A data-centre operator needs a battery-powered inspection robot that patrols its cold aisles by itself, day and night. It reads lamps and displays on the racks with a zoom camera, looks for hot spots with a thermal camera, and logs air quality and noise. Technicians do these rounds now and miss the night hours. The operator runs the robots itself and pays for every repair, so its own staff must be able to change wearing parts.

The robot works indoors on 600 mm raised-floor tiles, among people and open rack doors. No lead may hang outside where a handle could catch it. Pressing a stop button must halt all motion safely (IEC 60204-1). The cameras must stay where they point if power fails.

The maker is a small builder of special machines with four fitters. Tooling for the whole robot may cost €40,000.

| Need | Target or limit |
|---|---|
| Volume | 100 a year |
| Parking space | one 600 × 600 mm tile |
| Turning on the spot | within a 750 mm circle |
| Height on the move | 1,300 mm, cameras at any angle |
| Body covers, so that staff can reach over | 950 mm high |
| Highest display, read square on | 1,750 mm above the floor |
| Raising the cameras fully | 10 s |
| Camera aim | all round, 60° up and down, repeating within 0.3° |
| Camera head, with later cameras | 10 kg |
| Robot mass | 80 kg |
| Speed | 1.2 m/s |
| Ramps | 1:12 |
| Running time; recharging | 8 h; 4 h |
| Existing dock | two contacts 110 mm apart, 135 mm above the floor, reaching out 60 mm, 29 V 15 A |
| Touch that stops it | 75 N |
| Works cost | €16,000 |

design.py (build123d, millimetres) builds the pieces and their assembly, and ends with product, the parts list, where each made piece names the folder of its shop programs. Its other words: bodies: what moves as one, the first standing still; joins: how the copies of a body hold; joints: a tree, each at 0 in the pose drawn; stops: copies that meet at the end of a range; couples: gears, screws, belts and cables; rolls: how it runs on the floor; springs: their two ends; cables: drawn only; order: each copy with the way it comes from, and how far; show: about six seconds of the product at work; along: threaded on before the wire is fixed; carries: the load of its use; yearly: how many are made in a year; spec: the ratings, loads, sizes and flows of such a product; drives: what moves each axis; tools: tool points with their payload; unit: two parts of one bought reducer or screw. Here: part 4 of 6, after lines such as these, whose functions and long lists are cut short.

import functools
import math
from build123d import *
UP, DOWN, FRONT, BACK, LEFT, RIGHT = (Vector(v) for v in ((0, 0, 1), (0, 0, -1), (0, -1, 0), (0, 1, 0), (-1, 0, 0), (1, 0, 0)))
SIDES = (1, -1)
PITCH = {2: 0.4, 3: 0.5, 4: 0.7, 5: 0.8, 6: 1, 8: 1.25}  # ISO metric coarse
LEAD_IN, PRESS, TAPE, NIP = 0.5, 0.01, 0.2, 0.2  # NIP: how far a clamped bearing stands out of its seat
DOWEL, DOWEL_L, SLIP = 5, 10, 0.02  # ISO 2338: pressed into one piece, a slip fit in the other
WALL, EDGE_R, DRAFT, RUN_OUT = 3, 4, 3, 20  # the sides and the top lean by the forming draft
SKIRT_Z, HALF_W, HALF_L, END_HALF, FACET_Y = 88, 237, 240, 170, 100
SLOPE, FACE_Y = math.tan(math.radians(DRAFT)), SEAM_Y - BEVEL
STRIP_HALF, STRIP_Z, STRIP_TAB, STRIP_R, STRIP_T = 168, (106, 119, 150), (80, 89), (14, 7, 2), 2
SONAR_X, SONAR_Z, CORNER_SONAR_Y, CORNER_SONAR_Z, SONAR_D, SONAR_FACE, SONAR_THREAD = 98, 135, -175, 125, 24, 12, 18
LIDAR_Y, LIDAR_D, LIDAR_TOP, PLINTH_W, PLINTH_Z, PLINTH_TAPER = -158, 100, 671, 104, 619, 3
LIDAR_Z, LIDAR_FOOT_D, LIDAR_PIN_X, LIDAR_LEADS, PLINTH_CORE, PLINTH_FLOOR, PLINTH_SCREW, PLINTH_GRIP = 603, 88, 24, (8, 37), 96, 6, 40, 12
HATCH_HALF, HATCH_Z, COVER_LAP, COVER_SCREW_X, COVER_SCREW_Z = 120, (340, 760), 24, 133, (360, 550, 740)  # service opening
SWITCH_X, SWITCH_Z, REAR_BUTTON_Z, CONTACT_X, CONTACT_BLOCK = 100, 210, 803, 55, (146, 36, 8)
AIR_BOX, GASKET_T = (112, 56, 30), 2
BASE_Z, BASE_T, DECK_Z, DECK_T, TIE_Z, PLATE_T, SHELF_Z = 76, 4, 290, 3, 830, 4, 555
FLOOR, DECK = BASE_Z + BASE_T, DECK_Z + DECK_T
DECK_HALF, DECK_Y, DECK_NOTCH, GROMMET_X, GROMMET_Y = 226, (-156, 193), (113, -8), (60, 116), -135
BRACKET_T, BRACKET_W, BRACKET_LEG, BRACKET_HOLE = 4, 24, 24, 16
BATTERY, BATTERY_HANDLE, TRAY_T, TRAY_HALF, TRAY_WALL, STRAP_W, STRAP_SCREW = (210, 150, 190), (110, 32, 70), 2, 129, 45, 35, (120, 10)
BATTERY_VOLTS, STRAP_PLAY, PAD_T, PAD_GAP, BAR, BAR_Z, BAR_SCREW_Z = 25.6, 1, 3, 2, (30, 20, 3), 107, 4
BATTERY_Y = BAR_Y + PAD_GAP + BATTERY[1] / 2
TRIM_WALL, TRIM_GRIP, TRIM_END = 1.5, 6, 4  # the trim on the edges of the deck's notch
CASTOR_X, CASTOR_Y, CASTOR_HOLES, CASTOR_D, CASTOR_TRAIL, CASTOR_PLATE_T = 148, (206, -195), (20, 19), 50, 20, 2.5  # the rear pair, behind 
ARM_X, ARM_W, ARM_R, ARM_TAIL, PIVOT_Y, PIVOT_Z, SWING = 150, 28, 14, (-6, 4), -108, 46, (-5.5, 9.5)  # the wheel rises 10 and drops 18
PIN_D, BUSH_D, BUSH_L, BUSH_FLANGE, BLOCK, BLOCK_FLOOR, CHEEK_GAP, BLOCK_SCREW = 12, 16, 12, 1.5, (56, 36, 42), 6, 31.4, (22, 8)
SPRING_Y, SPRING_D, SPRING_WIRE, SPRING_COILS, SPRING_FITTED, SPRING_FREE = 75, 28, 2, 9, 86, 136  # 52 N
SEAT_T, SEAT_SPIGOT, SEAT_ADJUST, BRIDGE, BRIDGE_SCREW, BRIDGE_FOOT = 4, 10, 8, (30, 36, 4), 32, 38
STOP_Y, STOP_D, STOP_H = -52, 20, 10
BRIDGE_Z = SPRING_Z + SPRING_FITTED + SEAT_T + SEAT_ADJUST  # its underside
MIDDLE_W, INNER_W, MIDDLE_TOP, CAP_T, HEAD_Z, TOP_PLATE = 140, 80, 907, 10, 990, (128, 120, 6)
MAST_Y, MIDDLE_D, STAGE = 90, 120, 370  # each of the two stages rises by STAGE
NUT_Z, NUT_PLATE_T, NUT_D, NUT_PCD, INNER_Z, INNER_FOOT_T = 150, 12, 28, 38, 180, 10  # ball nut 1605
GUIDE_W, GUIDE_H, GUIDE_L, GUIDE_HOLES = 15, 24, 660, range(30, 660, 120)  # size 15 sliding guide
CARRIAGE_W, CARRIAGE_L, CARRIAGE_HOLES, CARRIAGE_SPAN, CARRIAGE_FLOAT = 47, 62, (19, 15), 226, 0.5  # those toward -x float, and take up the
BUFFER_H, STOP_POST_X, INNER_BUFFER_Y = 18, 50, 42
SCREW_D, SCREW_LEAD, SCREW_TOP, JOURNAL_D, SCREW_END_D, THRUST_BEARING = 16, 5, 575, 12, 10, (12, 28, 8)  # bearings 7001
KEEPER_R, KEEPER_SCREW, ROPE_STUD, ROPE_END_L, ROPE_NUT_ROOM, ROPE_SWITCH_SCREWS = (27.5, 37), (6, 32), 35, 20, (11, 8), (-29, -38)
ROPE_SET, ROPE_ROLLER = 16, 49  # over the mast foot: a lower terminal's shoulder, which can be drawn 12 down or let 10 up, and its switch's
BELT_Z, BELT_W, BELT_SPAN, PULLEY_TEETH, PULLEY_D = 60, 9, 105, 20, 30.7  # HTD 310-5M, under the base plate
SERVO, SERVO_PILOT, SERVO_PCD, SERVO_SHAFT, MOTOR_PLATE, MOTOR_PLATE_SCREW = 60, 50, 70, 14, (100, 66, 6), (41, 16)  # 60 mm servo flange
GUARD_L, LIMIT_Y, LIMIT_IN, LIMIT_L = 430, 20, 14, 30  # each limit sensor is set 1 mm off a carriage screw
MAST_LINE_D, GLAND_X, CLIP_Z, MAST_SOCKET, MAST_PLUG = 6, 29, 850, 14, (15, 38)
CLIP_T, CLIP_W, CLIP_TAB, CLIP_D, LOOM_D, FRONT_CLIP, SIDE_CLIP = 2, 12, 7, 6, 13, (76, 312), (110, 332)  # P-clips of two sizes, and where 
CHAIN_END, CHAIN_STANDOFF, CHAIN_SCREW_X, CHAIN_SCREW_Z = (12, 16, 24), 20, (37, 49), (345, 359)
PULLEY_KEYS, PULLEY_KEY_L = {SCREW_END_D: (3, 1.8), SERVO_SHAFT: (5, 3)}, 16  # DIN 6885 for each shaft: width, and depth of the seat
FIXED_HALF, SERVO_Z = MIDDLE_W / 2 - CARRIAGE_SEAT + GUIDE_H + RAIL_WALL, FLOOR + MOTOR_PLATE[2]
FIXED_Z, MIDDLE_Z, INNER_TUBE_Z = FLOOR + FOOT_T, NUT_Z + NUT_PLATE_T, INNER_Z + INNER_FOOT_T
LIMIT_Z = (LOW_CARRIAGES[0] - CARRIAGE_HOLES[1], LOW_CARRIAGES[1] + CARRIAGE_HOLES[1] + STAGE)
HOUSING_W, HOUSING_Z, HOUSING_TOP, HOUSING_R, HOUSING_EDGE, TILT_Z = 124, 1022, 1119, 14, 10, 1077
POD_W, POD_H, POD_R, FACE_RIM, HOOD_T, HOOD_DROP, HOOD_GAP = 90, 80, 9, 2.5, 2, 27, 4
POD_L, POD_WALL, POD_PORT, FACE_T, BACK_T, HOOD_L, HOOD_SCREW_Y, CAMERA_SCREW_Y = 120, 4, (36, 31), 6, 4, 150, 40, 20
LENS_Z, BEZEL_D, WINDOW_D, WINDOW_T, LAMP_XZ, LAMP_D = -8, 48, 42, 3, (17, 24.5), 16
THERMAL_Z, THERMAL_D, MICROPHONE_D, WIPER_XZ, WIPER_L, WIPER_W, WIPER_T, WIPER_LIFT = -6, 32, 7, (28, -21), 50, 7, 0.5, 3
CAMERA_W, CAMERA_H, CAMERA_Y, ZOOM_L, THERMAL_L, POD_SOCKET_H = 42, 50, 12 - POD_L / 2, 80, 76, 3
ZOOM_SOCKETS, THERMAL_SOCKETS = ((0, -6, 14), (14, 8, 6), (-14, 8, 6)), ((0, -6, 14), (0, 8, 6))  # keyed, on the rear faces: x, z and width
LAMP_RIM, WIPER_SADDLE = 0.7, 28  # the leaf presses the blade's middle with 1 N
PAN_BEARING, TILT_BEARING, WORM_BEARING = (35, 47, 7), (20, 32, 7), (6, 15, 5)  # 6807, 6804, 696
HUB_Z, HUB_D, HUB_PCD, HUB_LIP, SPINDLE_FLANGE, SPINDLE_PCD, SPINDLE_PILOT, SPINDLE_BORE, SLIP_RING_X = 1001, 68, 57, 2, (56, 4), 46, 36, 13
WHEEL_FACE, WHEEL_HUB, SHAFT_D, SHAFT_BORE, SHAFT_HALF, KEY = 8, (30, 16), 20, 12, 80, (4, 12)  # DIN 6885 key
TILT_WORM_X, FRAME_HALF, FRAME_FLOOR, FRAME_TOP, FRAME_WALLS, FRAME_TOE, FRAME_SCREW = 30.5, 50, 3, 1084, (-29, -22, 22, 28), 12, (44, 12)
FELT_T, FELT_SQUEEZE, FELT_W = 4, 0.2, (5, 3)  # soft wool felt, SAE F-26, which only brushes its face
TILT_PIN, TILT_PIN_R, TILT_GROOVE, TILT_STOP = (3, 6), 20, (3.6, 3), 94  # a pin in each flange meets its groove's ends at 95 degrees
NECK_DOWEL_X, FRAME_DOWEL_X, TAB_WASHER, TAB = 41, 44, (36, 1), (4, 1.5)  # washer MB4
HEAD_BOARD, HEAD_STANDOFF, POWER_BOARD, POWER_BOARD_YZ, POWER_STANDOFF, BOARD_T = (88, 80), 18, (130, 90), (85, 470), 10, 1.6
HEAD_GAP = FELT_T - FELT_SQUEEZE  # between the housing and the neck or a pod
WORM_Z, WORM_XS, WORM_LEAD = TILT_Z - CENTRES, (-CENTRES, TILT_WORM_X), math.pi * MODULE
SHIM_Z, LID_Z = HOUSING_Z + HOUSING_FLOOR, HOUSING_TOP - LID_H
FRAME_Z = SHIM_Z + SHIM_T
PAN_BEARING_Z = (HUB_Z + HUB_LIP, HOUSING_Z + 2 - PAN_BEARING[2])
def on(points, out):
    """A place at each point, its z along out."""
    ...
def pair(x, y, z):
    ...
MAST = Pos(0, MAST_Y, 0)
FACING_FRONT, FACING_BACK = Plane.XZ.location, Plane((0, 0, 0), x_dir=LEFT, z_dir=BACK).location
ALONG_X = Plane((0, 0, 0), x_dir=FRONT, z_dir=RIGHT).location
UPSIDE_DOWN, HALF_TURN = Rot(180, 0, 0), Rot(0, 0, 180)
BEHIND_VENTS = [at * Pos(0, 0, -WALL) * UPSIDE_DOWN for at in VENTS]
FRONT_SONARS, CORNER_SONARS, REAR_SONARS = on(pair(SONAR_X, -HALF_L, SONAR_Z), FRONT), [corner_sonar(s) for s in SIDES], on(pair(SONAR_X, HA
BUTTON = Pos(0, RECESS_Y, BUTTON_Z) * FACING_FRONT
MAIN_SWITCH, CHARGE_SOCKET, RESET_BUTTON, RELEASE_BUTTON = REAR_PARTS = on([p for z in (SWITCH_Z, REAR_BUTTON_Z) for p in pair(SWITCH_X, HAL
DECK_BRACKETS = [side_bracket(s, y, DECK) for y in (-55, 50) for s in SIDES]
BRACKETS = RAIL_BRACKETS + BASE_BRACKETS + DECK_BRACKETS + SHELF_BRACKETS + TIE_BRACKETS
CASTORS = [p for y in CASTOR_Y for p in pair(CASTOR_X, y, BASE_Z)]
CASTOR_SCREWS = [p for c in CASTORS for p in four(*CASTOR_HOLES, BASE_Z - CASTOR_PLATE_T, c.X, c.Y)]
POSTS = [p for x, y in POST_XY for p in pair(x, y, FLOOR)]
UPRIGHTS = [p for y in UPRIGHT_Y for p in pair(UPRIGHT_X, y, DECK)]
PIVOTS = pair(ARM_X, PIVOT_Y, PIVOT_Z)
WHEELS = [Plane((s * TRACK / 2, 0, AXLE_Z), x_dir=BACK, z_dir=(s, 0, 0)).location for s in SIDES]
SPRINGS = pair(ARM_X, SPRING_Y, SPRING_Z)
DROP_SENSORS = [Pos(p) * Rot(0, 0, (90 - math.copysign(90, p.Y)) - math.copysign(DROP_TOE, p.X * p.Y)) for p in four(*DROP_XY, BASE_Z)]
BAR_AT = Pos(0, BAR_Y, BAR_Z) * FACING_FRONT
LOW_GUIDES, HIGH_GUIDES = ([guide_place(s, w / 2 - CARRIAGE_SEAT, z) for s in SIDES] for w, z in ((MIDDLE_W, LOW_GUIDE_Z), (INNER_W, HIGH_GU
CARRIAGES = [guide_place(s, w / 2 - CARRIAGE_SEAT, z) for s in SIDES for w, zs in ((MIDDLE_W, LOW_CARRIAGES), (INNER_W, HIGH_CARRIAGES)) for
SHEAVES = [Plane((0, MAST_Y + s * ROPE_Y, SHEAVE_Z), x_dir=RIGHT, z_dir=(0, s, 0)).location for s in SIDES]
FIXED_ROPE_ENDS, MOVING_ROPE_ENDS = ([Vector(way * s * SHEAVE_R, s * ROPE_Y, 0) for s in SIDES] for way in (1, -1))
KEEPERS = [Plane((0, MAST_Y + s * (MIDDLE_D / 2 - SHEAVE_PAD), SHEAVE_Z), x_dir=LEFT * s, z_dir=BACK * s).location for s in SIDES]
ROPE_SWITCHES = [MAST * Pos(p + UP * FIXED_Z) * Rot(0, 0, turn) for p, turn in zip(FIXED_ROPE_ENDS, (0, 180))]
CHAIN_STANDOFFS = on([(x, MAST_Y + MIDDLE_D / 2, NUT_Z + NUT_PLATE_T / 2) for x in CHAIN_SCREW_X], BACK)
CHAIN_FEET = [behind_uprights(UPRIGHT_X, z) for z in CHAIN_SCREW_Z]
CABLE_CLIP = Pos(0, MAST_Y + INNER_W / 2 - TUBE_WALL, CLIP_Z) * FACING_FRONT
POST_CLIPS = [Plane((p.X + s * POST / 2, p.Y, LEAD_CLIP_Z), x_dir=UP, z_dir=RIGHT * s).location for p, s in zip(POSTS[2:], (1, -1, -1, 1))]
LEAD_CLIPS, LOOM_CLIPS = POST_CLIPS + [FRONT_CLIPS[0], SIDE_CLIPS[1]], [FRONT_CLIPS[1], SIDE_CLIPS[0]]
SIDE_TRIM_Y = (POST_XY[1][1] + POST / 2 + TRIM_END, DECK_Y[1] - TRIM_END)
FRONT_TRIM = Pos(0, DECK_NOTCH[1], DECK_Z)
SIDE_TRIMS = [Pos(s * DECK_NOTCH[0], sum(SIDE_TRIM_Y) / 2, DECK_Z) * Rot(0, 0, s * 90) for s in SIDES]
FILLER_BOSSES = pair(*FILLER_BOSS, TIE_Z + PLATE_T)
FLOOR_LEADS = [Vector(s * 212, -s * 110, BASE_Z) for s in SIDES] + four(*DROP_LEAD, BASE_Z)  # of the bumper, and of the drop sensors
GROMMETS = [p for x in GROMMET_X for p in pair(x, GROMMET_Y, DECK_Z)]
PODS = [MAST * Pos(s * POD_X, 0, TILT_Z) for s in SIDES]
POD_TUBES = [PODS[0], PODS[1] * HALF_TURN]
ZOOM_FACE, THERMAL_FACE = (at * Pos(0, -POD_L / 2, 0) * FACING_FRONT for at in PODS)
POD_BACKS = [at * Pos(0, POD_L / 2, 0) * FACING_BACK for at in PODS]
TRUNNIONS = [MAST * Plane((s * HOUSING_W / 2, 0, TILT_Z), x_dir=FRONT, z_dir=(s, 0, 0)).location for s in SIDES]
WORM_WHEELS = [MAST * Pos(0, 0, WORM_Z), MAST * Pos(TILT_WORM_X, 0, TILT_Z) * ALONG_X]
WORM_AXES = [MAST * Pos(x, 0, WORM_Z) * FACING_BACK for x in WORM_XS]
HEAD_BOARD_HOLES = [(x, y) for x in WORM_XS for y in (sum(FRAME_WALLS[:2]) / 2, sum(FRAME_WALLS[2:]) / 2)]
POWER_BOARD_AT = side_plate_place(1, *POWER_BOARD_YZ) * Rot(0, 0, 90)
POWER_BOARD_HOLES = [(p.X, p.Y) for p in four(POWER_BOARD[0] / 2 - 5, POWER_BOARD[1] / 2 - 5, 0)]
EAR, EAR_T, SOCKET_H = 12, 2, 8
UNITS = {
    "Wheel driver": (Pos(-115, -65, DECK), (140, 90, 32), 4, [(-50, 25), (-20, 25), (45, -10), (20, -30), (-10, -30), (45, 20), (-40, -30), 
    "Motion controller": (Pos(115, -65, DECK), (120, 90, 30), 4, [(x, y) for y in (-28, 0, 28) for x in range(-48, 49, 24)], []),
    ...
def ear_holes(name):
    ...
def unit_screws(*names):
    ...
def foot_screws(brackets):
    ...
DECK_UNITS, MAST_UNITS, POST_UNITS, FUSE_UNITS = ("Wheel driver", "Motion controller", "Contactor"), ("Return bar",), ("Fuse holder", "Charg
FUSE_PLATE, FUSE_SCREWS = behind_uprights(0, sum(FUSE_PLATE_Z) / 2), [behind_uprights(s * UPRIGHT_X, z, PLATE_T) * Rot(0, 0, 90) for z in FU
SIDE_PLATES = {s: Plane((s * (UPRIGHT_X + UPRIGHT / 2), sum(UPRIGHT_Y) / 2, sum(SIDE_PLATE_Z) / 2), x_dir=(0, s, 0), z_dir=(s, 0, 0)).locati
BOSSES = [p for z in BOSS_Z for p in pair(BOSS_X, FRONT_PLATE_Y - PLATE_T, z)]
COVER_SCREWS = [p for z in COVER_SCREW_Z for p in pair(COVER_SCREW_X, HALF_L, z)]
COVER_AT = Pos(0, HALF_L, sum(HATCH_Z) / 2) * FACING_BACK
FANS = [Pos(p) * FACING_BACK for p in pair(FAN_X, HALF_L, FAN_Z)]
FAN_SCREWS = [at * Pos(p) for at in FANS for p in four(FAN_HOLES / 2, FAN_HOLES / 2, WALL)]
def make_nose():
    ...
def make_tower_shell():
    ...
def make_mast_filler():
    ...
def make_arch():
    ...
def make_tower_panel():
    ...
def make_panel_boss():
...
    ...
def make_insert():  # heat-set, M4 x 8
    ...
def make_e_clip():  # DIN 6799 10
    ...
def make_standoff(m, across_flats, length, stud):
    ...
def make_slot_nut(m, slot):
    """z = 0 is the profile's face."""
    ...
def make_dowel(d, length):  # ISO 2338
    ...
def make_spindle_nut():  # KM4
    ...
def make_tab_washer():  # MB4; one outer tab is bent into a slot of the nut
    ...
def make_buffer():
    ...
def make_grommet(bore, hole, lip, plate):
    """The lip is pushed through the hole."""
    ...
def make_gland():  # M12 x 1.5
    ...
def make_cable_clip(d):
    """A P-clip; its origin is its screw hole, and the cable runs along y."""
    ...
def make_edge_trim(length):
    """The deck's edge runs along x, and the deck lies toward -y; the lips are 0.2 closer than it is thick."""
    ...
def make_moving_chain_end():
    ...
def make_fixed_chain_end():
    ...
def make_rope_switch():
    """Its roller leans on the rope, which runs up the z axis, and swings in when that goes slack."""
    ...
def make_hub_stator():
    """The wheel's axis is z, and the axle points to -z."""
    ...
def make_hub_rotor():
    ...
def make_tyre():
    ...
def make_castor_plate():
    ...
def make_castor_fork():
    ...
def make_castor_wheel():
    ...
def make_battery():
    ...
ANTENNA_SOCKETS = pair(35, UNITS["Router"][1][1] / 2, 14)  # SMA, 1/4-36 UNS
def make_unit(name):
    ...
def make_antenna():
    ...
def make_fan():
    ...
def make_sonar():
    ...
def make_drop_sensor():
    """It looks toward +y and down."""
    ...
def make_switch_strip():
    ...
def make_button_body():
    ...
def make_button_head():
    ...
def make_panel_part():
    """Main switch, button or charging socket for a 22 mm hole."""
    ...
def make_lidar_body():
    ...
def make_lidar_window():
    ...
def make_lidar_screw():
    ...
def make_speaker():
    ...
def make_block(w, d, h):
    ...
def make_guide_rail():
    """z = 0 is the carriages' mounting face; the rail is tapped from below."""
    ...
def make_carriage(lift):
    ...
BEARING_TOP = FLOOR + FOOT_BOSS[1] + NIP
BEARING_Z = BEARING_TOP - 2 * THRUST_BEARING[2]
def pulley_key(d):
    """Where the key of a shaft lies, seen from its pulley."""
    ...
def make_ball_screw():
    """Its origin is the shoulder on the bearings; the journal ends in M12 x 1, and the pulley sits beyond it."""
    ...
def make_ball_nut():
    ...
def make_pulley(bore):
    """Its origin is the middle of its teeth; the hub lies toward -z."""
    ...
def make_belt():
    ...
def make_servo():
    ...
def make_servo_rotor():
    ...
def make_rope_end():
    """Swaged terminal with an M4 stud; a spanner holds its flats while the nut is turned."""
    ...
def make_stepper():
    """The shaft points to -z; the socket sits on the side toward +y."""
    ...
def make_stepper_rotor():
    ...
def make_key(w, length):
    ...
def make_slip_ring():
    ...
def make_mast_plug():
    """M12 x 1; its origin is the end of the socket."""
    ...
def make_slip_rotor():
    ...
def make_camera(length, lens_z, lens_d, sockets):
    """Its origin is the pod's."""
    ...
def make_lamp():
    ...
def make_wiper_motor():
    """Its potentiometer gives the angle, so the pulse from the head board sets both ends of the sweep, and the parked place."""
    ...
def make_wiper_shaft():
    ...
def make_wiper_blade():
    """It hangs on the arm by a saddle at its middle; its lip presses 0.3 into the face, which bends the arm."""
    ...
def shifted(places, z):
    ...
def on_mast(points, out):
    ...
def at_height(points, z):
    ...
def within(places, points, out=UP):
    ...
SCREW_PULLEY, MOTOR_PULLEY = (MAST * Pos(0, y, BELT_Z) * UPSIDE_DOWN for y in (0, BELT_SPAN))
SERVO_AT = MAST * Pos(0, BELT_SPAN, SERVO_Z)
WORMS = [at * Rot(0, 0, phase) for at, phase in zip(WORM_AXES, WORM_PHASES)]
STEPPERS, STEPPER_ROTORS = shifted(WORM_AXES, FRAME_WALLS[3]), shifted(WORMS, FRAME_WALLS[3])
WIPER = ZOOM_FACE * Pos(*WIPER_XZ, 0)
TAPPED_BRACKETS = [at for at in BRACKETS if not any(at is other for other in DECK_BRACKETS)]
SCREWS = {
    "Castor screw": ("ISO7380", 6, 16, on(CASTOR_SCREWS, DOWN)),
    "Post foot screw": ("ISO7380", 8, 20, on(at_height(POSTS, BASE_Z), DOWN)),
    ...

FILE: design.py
def screws(name):
    *size, places = SCREWS[name]
    return [at * make_screw(*size) for at in places]

SONARS = shifted(FRONT_SONARS, TAPE + STRIP_T) + CORNER_SONARS + REAR_SONARS
SONAR_NUTS = [at * Pos(0, 0, -WALL) * UPSIDE_DOWN for at in FRONT_SONARS + CORNER_SONARS + REAR_SONARS]
PAN_BEARINGS, THRUST_BEARINGS = [MAST * Pos(0, 0, z) for z in PAN_BEARING_Z], [MAST * Pos(0, 0, BEARING_Z + k * THRUST_BEARING[2]) for k in (0, 1)]
TILT_BEARINGS, WORM_BEARINGS = shifted(TRUNNIONS, -TILT_BEARING[2]), shifted(WORM_AXES, WORM_NUT_Z)
ROPE_ENDS = [MAST * Pos(p) for p in at_height(FIXED_ROPE_ENDS, FIXED_Z + ROPE_SET) + at_height(MOVING_ROPE_ENDS, INNER_TUBE_Z)]
ROPE_NUTS = on_mast(at_height(FIXED_ROPE_ENDS, FLOOR + ROPE_NUT_ROOM[1]) + at_height(MOVING_ROPE_ENDS, INNER_Z), DOWN) + on_mast(at_height(FIXED_ROPE_ENDS, FIXED_Z), UP)
SLOT_NUTS = shifted(SCREWS["Plate screw"][3], -PLATE_T) + [at * Rot(0, 0, 90) for at in CHAIN_FEET]
DOWELS = on(pair(PLINTH_SCREW, LIDAR_Y, SHELF_Z - PLATE_T) + pair(NECK_DOWEL_X, MAST_Y, HEAD_Z - DOWEL_L / 2) + pair(FRAME_DOWEL_X, MAST_Y, SHIM_Z - DOWEL_L / 2), UP)
MAST_SOCKET_Z = SPINDLE_Z - 5 - MAST_SOCKET
BUFFERS = (on_mast(pair(STOP_POST_X, 0, NUT_Z - BUFFER_H), UP) + on_mast(pair((MIDDLE_W + GUIDE_H) / 2, 0, TIE_Z), DOWN)
           + on_mast([(0, s * INNER_BUFFER_Y, MIDDLE_Z) for s in SIDES], UP) + on_mast(pair((INNER_W + GUIDE_H) / 2, 0, MIDDLE_TOP - CAP_T), DOWN))
LIMIT_SENSORS = on_mast([(FIXED_HALF, LIMIT_Y, z) for z in LIMIT_Z], RIGHT)
CONTACTS = on(pair(CONTACT_X, HALF_L + CONTACT_BLOCK[2], SONAR_Z), BACK)
ENCODER_RING = (WHEEL_HUB[0] + 0.1, 38, 5)
ENCODER_Z = -WHEEL_FACE / 2 - ENCODER_RING[2] - 2
READ_HEADS = on_mast([(1.5, FRAME_WALLS[2], WORM_Z + ENCODER_Z + 2.5), (TILT_WORM_X + ENCODER_Z + 2.5, FRAME_WALLS[2], TILT_Z)], FRONT)
LIDAR = Pos(0, LIDAR_Y, LIDAR_Z)
ANTENNAS = within([UNITS["Router"][0]], ANTENNA_SOCKETS, BACK)

if __name__ == "__main__":
    assembly = Compound(children=[
        Pos(0, 0, BASE_Z) * make_base_plate(),  # Base plate-1
        Pos() * make_nose(),  # Nose-1
        Pos() * make_tower_shell(),  # Tower shell-1
        Pos() * make_mast_filler(),  # Mast filler-1
        Pos() * make_arch(),  # Arch-1
        Pos(0, FACE_Y - TAPE, 0) * make_tower_panel(),  # Tower panel-1
        *[at * make_panel_boss() for at in on(BOSSES, BACK)],  # Panel boss
        *[at * make_insert() for at in on(BOSSES + [p + FRONT * WALL for p in COVER_SCREWS], BACK) + on(FILLER_BOSSES, DOWN)],  # Insert
        Pos(0, -HALF_L - TAPE, SONAR_Z) * FACING_FRONT * make_sensor_strip(),  # Sensor strip-1
        *[at * make_sonar() for at in SONARS],  # Sonar
        *[at * make_nut(SONAR_THREAD, 24, 4) for at in SONAR_NUTS],  # Sonar nut
        BUTTON * make_button_body(),  # Stop switch-1
        BUTTON * make_button_head(),  # Stop button-1
        MAIN_SWITCH * make_panel_part(),  # Main switch-1
        CHARGE_SOCKET * make_panel_part(),  # Charging socket-1
        RESET_BUTTON * make_panel_part(),  # Reset button-1
        RELEASE_BUTTON * make_panel_part(),  # Release button-1
        *[at * Pos(0, 0, -WALL) * UPSIDE_DOWN * make_nut(22, 27, 4) for at in (BUTTON, *REAR_PARTS)],  # Panel nut
        Pos(0, LIDAR_Y, PLINTH_Z) * make_lidar_plinth(),  # Lidar plinth-1
        LIDAR * make_lidar_body(),  # Lidar-1
        LIDAR * make_lidar_window(),  # Lidar window-1
        LIDAR * Pos(0, 0, -PLINTH_FLOOR) * UPSIDE_DOWN * make_lidar_screw(),  # Lidar screw-1
        *[at * make_vent_gasket() for at in BEHIND_VENTS],  # Vent gasket
        BEHIND_VENTS[0] * Pos(0, 0, GASKET_T) * make_air_box(),  # Air box-1
        BEHIND_VENTS[0] * Pos(0, 0, GASKET_T + AIR_BOX[2] - 3 - 18) * make_block(70, 40, 18),  # Air sensor-1
        BEHIND_VENTS[1] * Pos(0, 0, GASKET_T) * make_speaker(),  # Speaker-1
        COVER_AT * make_service_cover(),  # Service cover-1
        *[COVER_AT * Pos(s * COVER_SCREW_X, 0, -WALL) * make_cover_batten() for s in SIDES],  # Cover batten
        *[at * make_fan() for at in FANS],  # Fan
        *[at * Pos(0, 0, -WALL - 25) * UPSIDE_DOWN * make_lock_nut(4) for at in FAN_SCREWS],  # Fan nut
        Pos(0, HALF_L, SONAR_Z) * FACING_BACK * make_contact_block(),  # Contact block-1
        *[at * make_dock_contact() for at in CONTACTS],  # Dock contact
        *[at * Pos(0, 0, -CONTACT_BLOCK[2] - WALL - z) * UPSIDE_DOWN * make_nut(6, 10, 3) for z in (0, 3) for at in CONTACTS],  # Contact nut
        *[at * make_bumper() for at in (Pos(), HALF_TURN)],  # Bumper
        *[at * make_bumper_rail() for at in (Pos(), HALF_TURN)],  # Bumper rail
        *[at * make_switch_strip() for at in (Pos(), HALF_TURN)],  # Switch strip
        *[at * make_angle_bracket() for at in BRACKETS],  # Angle bracket
        *[Pos(p) * make_post() for p in POSTS],  # Post
        Pos(0, 0, DECK_Z) * make_deck(),  # Deck-1
        *[at * Pos(0, 0, -BRACKET_T - DECK_T) * UPSIDE_DOWN * make_lock_nut(4) for at in foot_screws(DECK_BRACKETS)],  # Deck bracket nut
        *[Pos(p) * make_grommet(24, 30, 36, DECK_T) for p in GROMMETS],  # Grommet
        FRONT_TRIM * make_edge_trim(2 * (DECK_NOTCH[0] - TRIM_END)),  # Front trim-1
        *[at * make_edge_trim(SIDE_TRIM_Y[1] - SIDE_TRIM_Y[0]) for at in SIDE_TRIMS],  # Side trim
        *[Pos(p) * make_grommet(6, 10, 11.2, BASE_T) for p in FLOOR_LEADS],  # Bumper grommet
        *[Pos(p) * make_upright() for p in UPRIGHTS],  # Upright
        *[at * make_slot_nut(4, 6) for at in SLOT_NUTS],  # Slot nut
        *[at * make_slot_nut(6, 8) for at in shifted(SCREWS["Bar screw"][3], -BAR[2])],  # Post nut
        *[at * make_slot_nut(3, 8) for at in shifted(unit_screws(*POST_UNITS), -EAR_T)],  # Fuse nut
        *[at * make_slot_nut(4, 8) for at in POST_CLIPS],  # Post clip nut
        *[at * make_dowel(DOWEL, DOWEL_L) for at in DOWELS],  # Dowel
        Pos(0, 0, TIE_Z) * make_tie_plate(),  # Tie plate-1
        SIDE_PLATES[1] * make_driver_plate(),  # Driver plate-1
        SIDE_PLATES[-1] * make_computer_plate(),  # Computer plate-1
        FUSE_PLATE * make_fuse_plate(),  # Fuse plate-1
        Pos(0, 0, SHELF_Z) * make_lidar_shelf(),  # Lidar shelf-1
        Pos(0, BATTERY_Y, FLOOR) * make_battery_tray(),  # Battery tray-1
        Pos(0, BATTERY_Y, FLOOR + TRAY_T) * make_battery(),  # Battery-1
        Pos(0, BATTERY_Y, FLOOR + TRAY_T) * make_battery_strap(),  # Battery strap-1
        BAR_AT * make_battery_bar(),  # Battery bar-1
        BAR_AT * make_battery_pad(),  # Battery pad-1
        UNITS["Wheel driver"][0] * make_unit("Wheel driver"),  # Wheel driver-1
        UNITS["Motion controller"][0] * make_unit("Motion controller"),  # Motion controller-1
        UNITS["Contactor"][0] * make_unit("Contactor"),  # Contactor-1
        UNITS["Fuse holder"][0] * make_unit("Fuse holder"),  # Fuse holder-1
        UNITS["Charge fuse"][0] * make_unit("Charge fuse"),  # Charge fuse-1
        UNITS["Computer"][0] * make_unit("Computer"),  # Computer-1
        UNITS["Network switch"][0] * make_unit("Network switch"),  # Network switch-1
        UNITS["Lift driver"][0] * make_unit("Lift driver"),  # Lift driver-1
        UNITS["Safety relay"][0] * make_unit("Safety relay"),  # Safety relay-1
        UNITS["Router"][0] * make_unit("Router"),  # Router-1
        UNITS["Return bar"][0] * make_unit("Return bar"),  # Return bar-1
        UNITS["Board fuse"][0] * make_unit("Board fuse"),  # Board fuse-1
        UNITS["Charge guard"][0] * make_unit("Charge guard"),  # Charge guard-1
        UNITS["Release fuse"][0] * make_unit("Release fuse"),  # Release fuse-1
        *[at * make_antenna() for at in ANTENNAS],  # Antenna
        POWER_BOARD_AT * Pos(0, 0, POWER_STANDOFF) * make_power_board(),  # Power board-1
        *[POWER_BOARD_AT * Pos(p) * make_standoff(3, 5.5, POWER_STANDOFF, 4) for p in POWER_BOARD_HOLES],  # Power standoff
        *[at * make_drop_sensor() for at in DROP_SENSORS],  # Drop sensor
        *[Pos(p) * make_castor_plate() for p in CASTORS],  # Castor plate
        *[Pos(p) * make_castor_fork() for p in CASTORS],  # Castor fork
        *[Pos(p.X, p.Y + CASTOR_TRAIL, CASTOR_D / 2) * ALONG_X * make_castor_wheel() for p in CASTORS],  # Castor wheel
        *[Pos(p) * make_lock_nut(6) for p in at_height(CASTOR_SCREWS, FLOOR)],  # Castor nut
        *[Pos(p.X, p.Y, BASE_Z) * UPSIDE_DOWN * make_pivot_block() for p in PIVOTS],  # Pivot block
        *[at * make_pivot_pin() for at in on(PIVOTS, RIGHT)],  # Pivot pin
        *[at * Pos(0, 0, -BLOCK[0] / 2 - 1.33) * make_e_clip() for at in on(PIVOTS, RIGHT)],  # Pivot clip
        *[Pos(p) * make_swing_arm() for p in PIVOTS],  # Swing arm
        *[on([p + way * ARM_W / 2], way)[0] * make_pivot_bush() for p in PIVOTS for way in (RIGHT, LEFT)],  # Pivot bush
        *[Pos(p.X, 0, CAP_Z) * make_axle_cap() for p in PIVOTS],  # Axle cap
        *[at * make_hub_stator() for at in WHEELS],  # Hub stator
        *[at * make_hub_rotor() for at in WHEELS],  # Hub rotor
        *[at * make_tyre() for at in WHEELS],  # Tyre
        *[Pos(p) * make_spring() for p in SPRINGS],  # Spring
        *[at * make_spring_seat() for at in on([p + UP * SPRING_FITTED for p in SPRINGS], UP) + on(SPRINGS, DOWN)],  # Spring seat
        *[Pos(p.X, p.Y, FLOOR) * make_spring_bridge() for p in SPRINGS],  # Spring bridge
        *[Pos(p) * make_arm_stop() for z in (FLOOR, BASE_Z - STOP_H) for p in pair(ARM_X, STOP_Y, z)],  # Arm stop
        *[Pos(p) * make_nut(8, 13, 6.8) for p in at_height(SPRINGS, BRIDGE_Z + BRIDGE[2])],  # Spring nut
        MAST * Pos(0, 0, FLOOR) * make_mast_foot(),  # Mast foot-1
        MAST * Pos(0, 0, FIXED_Z) * make_fixed_sleeve(),  # Fixed sleeve-1
        MAST * Pos(0, 0, BEARING_TOP) * make_bearing_cap(),  # Bearing cap-1
        *[at * bearing_rings(*THRUST_BEARING)[0] for at in THRUST_BEARINGS],  # Thrust inner ring
        *[at * bearing_rings(*THRUST_BEARING)[1] for at in THRUST_BEARINGS],  # Thrust outer ring
        MAST * Pos(0, 0, BEARING_Z) * UPSIDE_DOWN * make_journal_nut(),  # Journal nut-1
        MAST * Pos(0, 0, BEARING_TOP) * make_ball_screw(),  # Ball screw-1
        MAST * Pos(0, 0, NUT_Z) * make_ball_nut(),  # Ball nut-1
        SCREW_PULLEY * make_pulley(SCREW_END_D),  # Screw pulley-1
        MOTOR_PULLEY * make_pulley(SERVO_SHAFT),  # Motor pulley-1
        SCREW_PULLEY * pulley_key(SCREW_END_D) * make_key(PULLEY_KEYS[SCREW_END_D][0], PULLEY_KEY_L),  # Screw key-1
        MOTOR_PULLEY * pulley_key(SERVO_SHAFT) * make_key(PULLEY_KEYS[SERVO_SHAFT][0], PULLEY_KEY_L),  # Motor key-1
        MAST * Pos(0, BELT_SPAN / 2, BELT_Z) * make_belt(),  # Lift belt-1
        MAST * Pos(0, BELT_SPAN, FLOOR) * make_motor_plate(),  # Motor plate-1
        MAST * Pos(0, 0, BASE_Z) * make_belt_guard(),  # Belt guard-1
        SERVO_AT * make_servo(),  # Lift motor-1
        SERVO_AT * make_servo_rotor(),  # Lift rotor-1
        *[at * make_standoff(4, 8, NUT_Z - BUFFER_H - FIXED_Z, 8) for at in on_mast(pair(STOP_POST_X, 0, FIXED_Z), UP)],  # Stop post
        *[at * make_buffer() for at in BUFFERS],  # Buffer
        *[at * Pos(0, 0, -LIMIT_IN) * make_ring(0, 8, LIMIT_L) for at in LIMIT_SENSORS],  # Limit sensor
        *[at * make_nut(8, 13, 4) for at in LIMIT_SENSORS],  # Limit nut
        *[at * make_guide_rail() for at in LOW_GUIDES + HIGH_GUIDES],  # Guide rail
        *[at * make_carriage(0.03) for at in CARRIAGES[:4]],  # Carriage
        *[at * make_carriage(CARRIAGE_FLOAT) for at in CARRIAGES[4:]],  # Floating carriage
        MAST * Pos(0, 0, TIE_Z + PLATE_T) * make_mast_wiper(),  # Mast wiper-1
        MAST * Pos(0, 0, NUT_Z) * make_nut_plate(),  # Nut plate-1
        MAST * Pos(GLAND_X, 0, NUT_Z) * Rot(180, 0, 90) * make_gland(),  # Gland-1
        *[at * make_standoff(4, 7, CHAIN_STANDOFF, 8) for at in CHAIN_STANDOFFS],  # Chain standoff
        Pos() * make_moving_chain_end(),  # Moving chain end-1
        Pos() * make_fixed_chain_end(),  # Fixed chain end-1
        CABLE_CLIP * make_cable_clip(CLIP_D),  # Cable clip-1
        *[at * make_cable_clip(CLIP_D) for at in LEAD_CLIPS],  # Cable clip
        *[at * make_cable_clip(LOOM_D) for at in LOOM_CLIPS],  # Loom clip
        CABLE_CLIP * Pos(0, 0, CLIP_T) * make_lock_nut(4),  # Clip nut-1
        MAST * Pos(0, 0, MIDDLE_Z) * make_middle_sleeve(),  # Middle sleeve-1
        MAST * Pos(0, 0, MIDDLE_Z) * make_screw_guard(),  # Screw guard-1
        MAST * Pos(0, 0, MIDDLE_TOP - CAP_T) * make_sleeve_cap(),  # Sleeve cap-1
        *[at * make_sheave() for at in SHEAVES],  # Sheave
        *[at * make_sheave_axle() for at in SHEAVES],  # Sheave axle
        *[at * make_rope_end() for at in ROPE_ENDS],  # Rope end
        *[at * make_nut(4, 7, 3.2) for at in ROPE_NUTS],  # Rope nut
        *[at * make_rope_keeper() for at in KEEPERS],  # Rope keeper
        *[at * make_rope_switch() for at in ROPE_SWITCHES],  # Rope switch
        MAST * Pos(0, 0, INNER_Z) * make_inner_foot(),  # Inner foot-1
        MAST * Pos(0, 0, INNER_TUBE_Z) * make_inner_sleeve(),  # Inner sleeve-1
        MAST * Pos(0, 0, HEAD_Z - TOP_PLATE[2]) * make_top_plate(),  # Top plate-1
        MAST * Pos(0, 0, HEAD_Z) * make_neck(),  # Neck-1
        MAST * Pos(0, 0, SPINDLE_Z) * make_pan_spindle(),  # Pan spindle-1
        MAST * Pos(0, 0, SPINDLE_Z - 3) * make_slip_ring(),  # Slip ring-1
        MAST * Pos(0, 0, SPINDLE_Z - 3) * make_slip_rotor(),  # Slip rotor-1
        MAST * Pos(0, 0, MAST_SOCKET_Z) * make_mast_plug(),  # Mast plug-1
        *[at * bearing_rings(*PAN_BEARING)[0] for at in PAN_BEARINGS],  # Pan inner ring
        *[at * bearing_rings(*PAN_BEARING)[1] for at in PAN_BEARINGS],  # Pan outer ring
        PAN_BEARINGS[0] * Pos(0, 0, PAN_BEARING[2]) * make_bearing_spacer(),  # Bearing spacer-1
        PAN_BEARINGS[0] * Pos(0, 0, PAN_BEARING[2]) * make_inner_spacer(),  # Inner spacer-1
        PAN_BEARINGS[1] * Pos(0, 0, PAN_BEARING[2]) * make_wheel_spacer(),  # Wheel spacer-1
        MAST * Pos(0, 0, WASHER_Z) * make_tab_washer(),  # Tab washer-1
        MAST * Pos(0, 0, LOCKNUT_Z) * make_spindle_nut(),  # Spindle nut-1
        MAST * Pos(0, 0, HUB_Z) * make_pan_hub(),  # Pan hub-1
        MAST * Pos(0, 0, HOUSING_Z - FELT_T) * make_pan_seal(),  # Pan seal-1
        MAST * Pos(0, 0, HOUSING_Z) * make_head_housing(),  # Head housing-1
        MAST * Pos(0, 0, LID_Z) * make_head_lid(),  # Head lid-1
        MAST * Pos(0, 0, SHIM_Z) * make_frame_shim(),  # Frame shim-1
        MAST * Pos(0, 0, FRAME_Z) * make_worm_frame(),  # Worm frame-1
        *[at * make_worm_wheel() for at in WORM_WHEELS],  # Worm wheel
        *[at * KEY_ON_SHAFT * make_key(*KEY) for at in WORM_WHEELS],  # Key
        *[at * make_ring(*ENCODER_RING) for at in shifted(WORM_WHEELS, ENCODER_Z)],  # Encoder ring
        *[at * make_block(8, 8, 2) for at in READ_HEADS],  # Read head
        *[at * make_worm() for at in WORMS],  # Worm
        *[at * bearing_rings(*WORM_BEARING)[0] for at in WORM_BEARINGS],  # Worm inner ring
        *[at * bearing_rings(*WORM_BEARING)[1] for at in WORM_BEARINGS],  # Worm outer ring
        *[at * make_worm_retainer() for at in shifted(WORM_AXES, WORM_SEAT_Z)],  # Worm retainer
        *[at * UPSIDE_DOWN * make_lock_nut(5) for at in WORM_BEARINGS],  # Worm nut
        *[at * make_stepper() for at in STEPPERS],  # Stepper
        *[at * make_stepper_rotor() for at in STEPPER_ROTORS],  # Stepper rotor
        *[at * make_standoff(3, 5.5, HEAD_STANDOFF, 6) for at in on_mast(at_height(HEAD_BOARD_HOLES, FRAME_TOP), UP)],  # Head standoff
        MAST * Pos(0, 0, FRAME_TOP + HEAD_STANDOFF) * make_head_board(),  # Head board-1
        MAST * Pos(0, 0, TILT_Z) * ALONG_X * make_tilt_shaft(),  # Tilt shaft-1
        *[at * bearing_rings(*TILT_BEARING)[0] for at in TILT_BEARINGS],  # Tilt inner ring
        *[at * bearing_rings(*TILT_BEARING)[1] for at in TILT_BEARINGS],  # Tilt outer ring
        *[at * make_pod_flange() for at in TRUNNIONS],  # Pod flange
        *[at * Pos(TILT_PIN_R, 0, HEAD_GAP - TILT_PIN[1]) * make_dowel(*TILT_PIN) for at in TRUNNIONS],  # Tilt pin
        *[at * make_tilt_seal() for at in shifted(TRUNNIONS, HEAD_GAP - FELT_T)],  # Tilt seal

        *[at * make_pod_body() for at in POD_TUBES],  # Pod body
        *[at * make_pod_back() for at in POD_BACKS],  # Pod back
        *[at * Pos(0, 0, POD_H / 2) * make_pod_hood() for at in POD_TUBES],  # Pod hood
        ZOOM_FACE * make_zoom_face(),  # Zoom face-1
        ZOOM_FACE * Pos(0, LENS_Z, FACE_T - WINDOW_T) * make_lens_bezel(),  # Lens bezel-1
        ZOOM_FACE * Pos(0, LENS_Z, FACE_T - WINDOW_T) * make_ring(0, WINDOW_D, WINDOW_T),  # Zoom window-1
        *[at * make_lamp() for at in within([ZOOM_FACE], pair(*LAMP_XZ, FACE_T - LAMP_RIM))],  # Lamp
        PODS[0] * make_camera(ZOOM_L, LENS_Z, 36, ZOOM_SOCKETS),  # Zoom camera-1
        WIPER * make_wiper_motor(),  # Wiper motor-1
        WIPER * make_wiper_shaft(),  # Wiper shaft-1
        WIPER * Pos(0, 0, FACE_T + WIPER_LIFT) * make_wiper_arm(),  # Wiper arm-1
        WIPER * Pos(0, 0, FACE_T + WIPER_LIFT) * make_wiper_blade(),  # Wiper blade-1
        WIPER * Pos(0, 0, FACE_T + WIPER_LIFT + WIPER_T) * make_lock_nut(3),  # Wiper nut-1
        THERMAL_FACE * make_thermal_face(),  # Thermal face-1
        THERMAL_FACE * Pos(0, THERMAL_Z, FACE_T - WINDOW_T) * make_ring(0, THERMAL_D, 2),  # Thermal window-1
        THERMAL_FACE * Pos(0, LAMP_XZ[1], -2) * make_ring(0, MICROPHONE_D - 0.1, FACE_T + 2),  # Microphone-1
        PODS[1] * make_camera(THERMAL_L, THERMAL_Z, 27, THERMAL_SOCKETS),  # Thermal camera-1
        *screws("Castor screw"),  # Castor screw
        *screws("Post foot screw"),  # Post foot screw
        *screws("Deck screw"),  # Deck screw
        *screws("Bracket screw"),  # Bracket screw
        *screws("Deck bracket screw"),  # Deck bracket screw
        *screws("Bumper rail screw"),  # Bumper rail screw
        *screws("Nose screw"),  # Nose screw
        *screws("Tower screw"),  # Tower screw
        *screws("Drop sensor screw"),  # Drop sensor screw
        *screws("Pivot block screw"),  # Pivot block screw
        *screws("Axle screw"),  # Axle screw
        *screws("Spring screw"),  # Spring screw
        *screws("Seat screw"),  # Seat screw
        *screws("Bridge screw"),  # Bridge screw
        *screws("Bar screw"),  # Bar screw
        *screws("Strap screw"),  # Strap screw
        *screws("Upright foot screw"),  # Upright foot screw
        *screws("Upright top screw"),  # Upright top screw
        *screws("Plate screw"),  # Plate screw
        *screws("Unit screw"),  # Unit screw
        *screws("Board screw"),  # Board screw
        *screws("Panel screw"),  # Panel screw
        *screws("Cover screw"),  # Cover screw
        *screws("Fan screw"),  # Fan screw
        *screws("Plinth screw"),  # Plinth screw
        *screws("Filler screw"),  # Filler screw
        *screws("Mast foot screw"),  # Mast foot screw
        *screws("Fixed sleeve screw"),  # Fixed sleeve screw
        *screws("Tie screw"),  # Tie screw
        *screws("Bearing cap screw"),  # Bearing cap screw
        *screws("Low rail screw"),  # Low rail screw
        *screws("High rail screw"),  # High rail screw
        *screws("Carriage screw"),  # Carriage screw
        *screws("Ball nut screw"),  # Ball nut screw
        *screws("Nut plate screw"),  # Nut plate screw
        *screws("Sleeve cap screw"),  # Sleeve cap screw
        *screws("Inner foot screw"),  # Inner foot screw
        *screws("Top plate screw"),  # Top plate screw
        *screws("Sheave screw"),  # Sheave screw
        *screws("Servo screw"),  # Servo screw
        *screws("Motor plate screw"),  # Motor plate screw
        *screws("Guard screw"),  # Guard screw
        *screws("Keeper screw"),  # Keeper screw
        *screws("Rope switch screw"),  # Rope switch screw
        *screws("Chain screw"),  # Chain screw
        *screws("High clip screw"),  # High clip screw
        *screws("Post clip screw"),  # Post clip screw
        *screws("Sleeve clip screw"),  # Sleeve clip screw
        *screws("Pulley screw"),  # Pulley screw
        *screws("Neck screw"),  # Neck screw
        *screws("Spindle screw"),  # Spindle screw
        *screws("Slip ring screw"),  # Slip ring screw
        *screws("Hub screw"),  # Hub screw
        *screws("Worm frame screw"),  # Worm frame screw
        *screws("Stepper screw"),  # Stepper screw
        *screws("Retainer screw"),  # Retainer screw
        *screws("Worm screw"),  # Worm screw
        *screws("Tilt wheel screw"),  # Tilt wheel screw
        *screws("Lid screw"),  # Lid screw
        *screws("Flange screw"),  # Flange screw
        *screws("Pod set screw"),  # Pod set screw
        *screws("Face screw"),  # Face screw
        *screws("Wiper screw"),  # Wiper screw
        *screws("Pod back screw"),  # Pod back screw
        *screws("Hood screw"),  # Hood screw
        *screws("Camera screw"),  # Camera screw
    ])


def n(name, *numbers):
    """Names of copies: those numbered, or all of a kind of screw."""
    return [f"{name}-{k}" for k in numbers or range(1, len(SCREWS[name][3]) + 1)]


def one(*names):
    return [f"{name}-1" for name in names]


def upto(name, last, first=1):
    return n(name, *range(first, last + 1))


def made(name, material, finish):
    return {name: {"folder": name.lower().replace(" ", "_"), "material": material, "finish": finish}}


def bought(name, sold_as, finish=None, grams=None, threads=(), **more):
    given = {"bought": sold_as, "finish": finish, "grams": grams, "threads": list(threads), **more}
    return {name: {key: value for key, value in given.items() if value}}


def thread(male, d, pitch, start, end):
    return {"male": male, "d": d, "pitch": pitch, "from": list(start), "to": list(end)}


def axial(male, d, pitch, z0, z1):
    return thread(male, d, pitch, (0, 0, z0), (0, 0, z1))


def tapped(points, m, way):
    return [thread(False, m, PITCH[m], Vector(p), Vector(p) + way) for p in points]


def put(copies, way=UP, travel=40, **more):
    return {"put": copies, "from": [round(v, 4) for v in way], "travel": travel, **more}


def drive(name, *numbers):
    """Steps that put these screws in, one for each direction."""
    _, _, length, places = SCREWS[name]
    ways = {}
    for k in numbers or range(1, len(places) + 1):
        ways.setdefault(tuple(round(v, 4) + 0 for v in places[k - 1].z_axis.direction), []).append(f"{name}-{k}")
    return [put(copies, way, length + 2) for way, copies in ways.items()]


def group(name, *steps):
    return {"group": name, "steps": list(steps)}


def out_of(place):
    return place.z_axis.direction


def brackets(some, way):
    """Steps that put these angle brackets on their plate."""
    numbers = lambda among: [k + 1 for k, at in enumerate(among) if any(at is other for other in some)]
    bolted = [*drive("Deck bracket screw"), put(upto("Deck bracket nut", 4), DOWN, 12)]
    return [put(n("Angle bracket", *numbers(BRACKETS)), way, 30), *(bolted if some is DECK_BRACKETS else drive("Bracket screw", *numbers(TAPPED_BRACKETS)))]


def units(names, way):
    numbers = [k + 1 for k, name in enumerate(name for name in UNITS for _ in ear_holes(name)) if name in names]
    return [put(one(*names), way, 80), *drive("Unit screw", *numbers)]


def bearing(name, k):
    return [f"{name} inner ring-{k}", f"{name} outer ring-{k}"]


def carriage_screws(stage, side):
    first = 16 * side + 8 * stage - 7
    return range(first, first + 8)


def stage_carriages(stage):
    """With their screws; stage 1 is the middle sleeve."""
    return [f"{name}-{2 * stage - k}" for name in ("Carriage", "Floating carriage") for k in (1, 0)] + n("Carriage screw", *carriage_screws(stage, 0), *carriage_screws(stage, 1))


def hinge(name, on_body, moves, at, axis, **more):
    return {"name": name, "type": "hinge", "on": on_body, "moves": moves, "at": list(at), "axis": list(axis), **more}


def slide(name, on_body, moves, at, axis, travel, **more):
    return {"name": name, "type": "slide", "on": on_body, "moves": moves, "at": list(at), "axis": list(axis), "range": [0, travel], **more}


ALUMINIUM, PROFILE, SHEET_ALUMINIUM, STEEL, FREE_CUTTING = "aluminium 6061-T6", "aluminium 6063-T6", "aluminium 5052-H32", "mild steel S235", "free-cutting steel 11SMnPb30"
WHITE, YELLOW, BLACK, BRIGHT, ZINC = "white paint", "#f2d000 paint", "black anodised", "aluminium", "zinc steel"
HUB_MOTOR = "hub servo motor 170 mm, 24 V 200 W, with 6 Nm power-off brake, Hall sensors and 4096-count encoder"
LIFT_MOTOR = "servo motor 60 mm, 24 V 200 W 0.64 Nm, with power-off brake and multi-turn encoder"
STEPPER_MOTOR = "stepper motor NEMA 17, 24 V 1 A 0.28 Nm"
CASTOR, BALL_SCREW = "swivel castor 50 mm, 40 kg", "ball screw 1605 with flanged nut and keyed end"
STOP_SWITCH, LIDAR_UNIT, SLIP_RING, WIPER_MOTOR = "emergency stop switch 22 mm, 2 NC, 24 V 3 A", "16-line lidar, 12 V 9 W, Ethernet", "capsule slip ring, 14 ways, 2 A, Ethernet, with M12 socket", "micro servo 5 V 2 W, 0.15 Nm, with potentiometer, end stops 120 degrees apart and flatted shaft"
HANDS = ("left", "right")  # as the robot drives: its left is +x

PIECES = {
    **made("Nose", "ABS", WHITE), **made("Tower shell", "ABS", WHITE), **made("Arch", "ABS", YELLOW), **made("Tower panel", "ABS", WHITE),
    **made("Panel boss", "ABS", "white plastic"), **made("Sensor strip", "ABS", YELLOW), **made("Lidar plinth", "PA12", YELLOW),
    **made("Service cover", "ABS", WHITE), **made("Cover batten", "ABS", "white plastic"), **made("Air box", "PA12", "grey plastic"), **made("Vent gasket", "foam", "black foam"),
    **made("Contact block", "acetal (POM)", "black plastic"), **made("Dock contact", "copper", "nickel"), **made("Mast filler", "PA12", WHITE),
    **made("Bumper", "rubber EPDM", "black rubber"), **made("Bumper rail", PROFILE, BLACK),
    **made("Base plate", STEEL, "black paint"), **made("Deck", STEEL, "black paint"), **made("Angle bracket", STEEL, ZINC), **made("Post", PROFILE, BRIGHT), **made("Upright", PROFILE, BRIGHT),
    **made("Tie plate", SHEET_ALUMINIUM, BRIGHT), **made("Driver plate", SHEET_ALUMINIUM, BRIGHT), **made("Computer plate", SHEET_ALUMINIUM, BRIGHT), **made("Lidar shelf", SHEET_ALUMINIUM, BRIGHT),
    **made("Fuse plate", SHEET_ALUMINIUM, BRIGHT), **made("Battery bar", STEEL, ZINC), **made("Spring bridge", STEEL, ZINC), **made("Inner spacer", FREE_CUTTING, "blackened steel"),
    **made("Battery tray", STEEL, ZINC), **made("Battery strap", STEEL, ZINC), **made("Battery pad", "foam", "black foam"), **made("Power board", "FR4", "green"), **made("Head board", "FR4", "green"),
    **made("Swing arm", ALUMINIUM, BRIGHT), **made("Axle cap", ALUMINIUM, BRIGHT), **made("Pivot block", ALUMINIUM, BRIGHT), **made("Pivot pin", "stainless steel 303", "stainless steel"),
    **made("Pivot bush", "phosphor bronze", "bronze"), **made("Spring", "spring steel", "blackened steel"), **made("Spring seat", ALUMINIUM, BRIGHT), **made("Arm stop", "rubber NR", "black rubber"),
    **made("Mast foot", ALUMINIUM, BRIGHT), **made("Fixed sleeve", PROFILE, BRIGHT), **made("Bearing cap", STEEL, ZINC), **made("Motor plate", STEEL, ZINC), **made("Mast wiper", "felt", "grey felt"),
    **made("Belt guard", "PA12", "grey plastic"), **made("Rope keeper", ALUMINIUM, BRIGHT),
    **made("Nut plate", ALUMINIUM, BLACK), **made("Middle sleeve", PROFILE, BLACK), **made("Sleeve cap", ALUMINIUM, BLACK), **made("Screw guard", PROFILE, BRIGHT),
    **made("Sheave", "acetal (POM)", "white plastic"), **made("Sheave axle", "stainless steel 303", "stainless steel"),
    **made("Inner foot", ALUMINIUM, BLACK), **made("Inner sleeve", PROFILE, BLACK), **made("Top plate", ALUMINIUM, BLACK),
    **made("Neck", ALUMINIUM, WHITE), **made("Pan spindle", FREE_CUTTING, "blackened steel"), **made("Pan hub", ALUMINIUM, BRIGHT), **made("Bearing spacer", ALUMINIUM, BRIGHT), **made("Wheel spacer", ALUMINIUM, BRIGHT),
    **made("Head housing", ALUMINIUM, WHITE), **made("Head lid", ALUMINIUM, WHITE), **made("Worm frame", ALUMINIUM, BRIGHT), **made("Worm retainer", STEEL, ZINC),
    **made("Pan seal", "felt", "black felt"), **made("Tilt seal", "felt", "black felt"),
    **made("Worm", "alloy steel 42CrMo4", "blackened steel"), **made("Worm wheel", "phosphor bronze", "bronze"), **made("Tilt shaft", FREE_CUTTING, "blackened steel"),
    **made("Pod flange", ALUMINIUM, BRIGHT), **made("Pod body", PROFILE, WHITE), **made("Pod back", SHEET_ALUMINIUM, WHITE), **made("Pod hood", SHEET_ALUMINIUM, WHITE),
    **made("Zoom face", ALUMINIUM, BLACK), **made("Thermal face", ALUMINIUM, BLACK), **made("Lens bezel", ALUMINIUM, BRIGHT), **made("Wiper arm", "stainless spring steel 301", "stainless steel"),
    **made("Frame shim", "stainless steel 304", "stainless steel"),
    **bought("Hub stator", HUB_MOTOR, "steel", 1850), **bought("Hub rotor", HUB_MOTOR, BRIGHT, 1200), **bought("Tyre", HUB_MOTOR, "black rubber", 350, material="rubber"),
    **bought("Castor plate", CASTOR, ZINC, 100), **bought("Castor fork", CASTOR, ZINC, 80), **bought("Castor wheel", CASTOR, "grey rubber", 50),
    **bought("Battery", "LiFePO4 battery pack 25.6 V 40 Ah, with protection board, thermistor, RS-485 charge gauge and handle", "blue plastic", 8000),
    **bought("Wheel driver", "two-channel servo driver 24 V, 2 x 15 A (30 A peak), CAN, with quick-stop input, safe torque off, brake outputs and a brake-release feed", BLACK, 420),
    **bought("Lift driver", "servo driver 24 V 10 A (30 A peak), CAN, with quick-stop input, safe torque off, brake output and limit inputs", BLACK, 280),
    **bought("Motion controller", "motion controller with inertial sensor, 24 V 4 W, CAN, RS-485, Ethernet", BLACK, 260),
    **bought("Contactor", "DC contactor 24 V 80 A, with precharge stage and mirror contact", "black plastic", 180), **bought("Fuse holder", "fuse holder with covered studs and 50 A fuse, 32 V", "black plastic", 40),
    **bought("Return bar", "covered busbar, four studs, 100 A", "black plastic", 60), **bought("Board fuse", "fuse holder with 7.5 A fuse, 32 V", "black plastic", 30),
    **bought("Charge guard", "ideal-diode module 60 V 30 A, two inputs, each with its diode and a sense output, with 20 A fuse", "black plastic", 100),
    **bought("Release fuse", "fuse holder with 3 A fuse, 32 V", "black plastic", 30), **bought("Charge fuse", "two-pole fuse holder with covered studs, 20 A fuse and return link, 32 V", "black plastic", 40),
    **bought("Computer", "fanless computer 24 V 25 W", BLACK, 850), **bought("Network switch", "Ethernet switch, 8 ports, 12 V 3 W", "grey paint", 330),
    **bought("Safety relay", "configurable two-channel safety relay 24 V 3 W, with monitored reset, muting and four outputs of 6 A, two of them off-delayed", "yellow plastic", 280), **bought("Router", "5G and Wi-Fi router 12 V 6 W", "grey paint", 240, [thread(False, 6.35, 0.706, p, p + FRONT * 6) for p in ANTENNA_SOCKETS]),
    **bought("Antenna", "stub antenna, SMA", "black plastic", 12, [axial(True, 6.35, 0.706, 0, -5)]), **bought("Fan", "fan 80 x 25, 12 V 1.5 W", "black plastic", 75),
    **bought("Sonar", "ultrasonic sensor M18, 12 V 0.3 W, RS-485", "#1c0c0c plastic", 25, [axial(True, SONAR_THREAD, 1, 0, -24)]),
    **bought("Sonar nut", "sensor nut M18 x 1", "black plastic", 3, [axial(False, SONAR_THREAD, 1, 0, 4)]),
    **bought("Drop sensor", "infrared floor sensor, 8 x 8 zones over 45 degrees, 12 V 0.3 W, RS-485", "black plastic", 16), **bought("Switch strip", "safety contact strip 30 x 12, 24 V, closing at 1 mm and 15 N on 100 mm, cut to length", "black rubber", 220, material="rubber"),
    **bought("Stop switch", STOP_SWITCH, "#b8a830 plastic", 35, [axial(True, 22, 1, 0, -16)]), **bought("Stop button", STOP_SWITCH, "#b01018 plastic", 12),
    **bought("Main switch", "battery switch 22 mm, 32 V 50 A", "black plastic", 60, [axial(True, 22, 1, 0, -16)]),
    **bought("Charging socket", "charging socket 22 mm, 30 V 15 A", "nickel", 45, [axial(True, 22, 1, 0, -16)]),
    **bought("Reset button", "push button 22 mm, 1 NO, 24 V 1 A", "blue plastic", 30, [axial(True, 22, 1, 0, -16)]),
    **bought("Release button", "push button 22 mm, 1 NO, 32 V 5 A", "black plastic", 30, [axial(True, 22, 1, 0, -16)]),
    **bought("Panel nut", "panel nut M22 x 1", "black plastic", 4, [axial(False, 22, 1, 0, 4)]),
    **bought("Lidar", LIDAR_UNIT, BRIGHT, 760, [axial(False, 6.35, 1.27, 0, 10)]), **bought("Lidar window", LIDAR_UNIT, "black plastic", 70),
    **bought("Lidar screw", "socket cap screw 1/4-20 UNC x 1/2", ZINC, 6, [axial(True, 6.35, 1.27, 0, -12.7)]),
    **bought("Air sensor", "air sensor module with fan: dust, gas, temperature, humidity, 12 V 1 W, RS-485", "steel", 45), **bought("Speaker", "boxed speaker 4 ohm 5 W", "black plastic", 110),
    **bought("Insert", "INSERT M4x8"), **bought("Contact nut", "ISO4035 M6"), **bought("Grommet", "rubber grommet 24 x 30", "black rubber", 4, material="rubber"),
    **bought("Bumper grommet", "rubber grommet 6 x 10", "black rubber", 1, material="rubber"), **bought("Gland", "GLAND M12"), **bought("Cable clip", "P-clip 6 mm, polyamide", "black plastic", 1),
    **bought("Loom clip", "P-clip 13 mm, polyamide", "black plastic", 2),
    **bought("Front trim", "clip-on edge trim for 3 mm sheet, cut to 218", "black rubber", 8, material="rubber"), **bought("Side trim", "clip-on edge trim for 3 mm sheet, cut to 125", "black rubber", 5, material="rubber"),
    **bought("Castor nut", "ISO7040 M6"), **bought("Deck bracket nut", "ISO10511 M4"), **bought("Fan nut", "ISO10511 M4"), **bought("Clip nut", "ISO10511 M4"), **bought("Worm nut", "ISO7040 M5"),
    **bought("Slot nut", "T-slot nut M4 with spring ball, slot 6", ZINC, 2, [axial(False, 4, 0.7, -0.6, -5.7)]),
    **bought("Post nut", "T-slot nut M6 with spring ball, slot 8", ZINC, 8, [axial(False, 6, 1, -0.8, -8.5)]),
    **bought("Post clip nut", "T-slot nut M4 with spring ball, slot 8", ZINC, 8, [axial(False, 4, 0.7, -0.8, -8.5)]),
    **bought("Fuse nut", "T-slot nut M3 with spring ball, slot 8", ZINC, 8, [axial(False, 3, 0.5, -0.8, -8.5)]),
    **bought("Dowel", f"ISO2338 {DOWEL}x{DOWEL_L}"), **bought("Tilt pin", "ISO2338 {}x{}".format(*TILT_PIN)),
    **bought("Chain standoff", "hexagon standoff M4 x 20", ZINC, 6, [axial(True, 4, 0.7, 0, -8), axial(False, 4, 0.7, CHAIN_STANDOFF, CHAIN_STANDOFF - 9)]),
    **bought("Moving chain end", "drag chain end bracket with strain relief, moving end", "black plastic", 8), **bought("Fixed chain end", "drag chain end bracket with strain relief, fixed end", "black plastic", 10),
    **bought("Mast plug", "cable plug M12, 17 poles", "black plastic", 15, [axial(False, 12, 1, 0, 8)]),
    **bought("Rope switch", "roller-lever switch 24 V 1 A", "black plastic", 12),
    **bought("Power standoff", "hexagon standoff M3 x 10", "brass", 2, [axial(True, 3, 0.5, 0, -4), axial(False, 3, 0.5, POWER_STANDOFF, POWER_STANDOFF - 7)]),
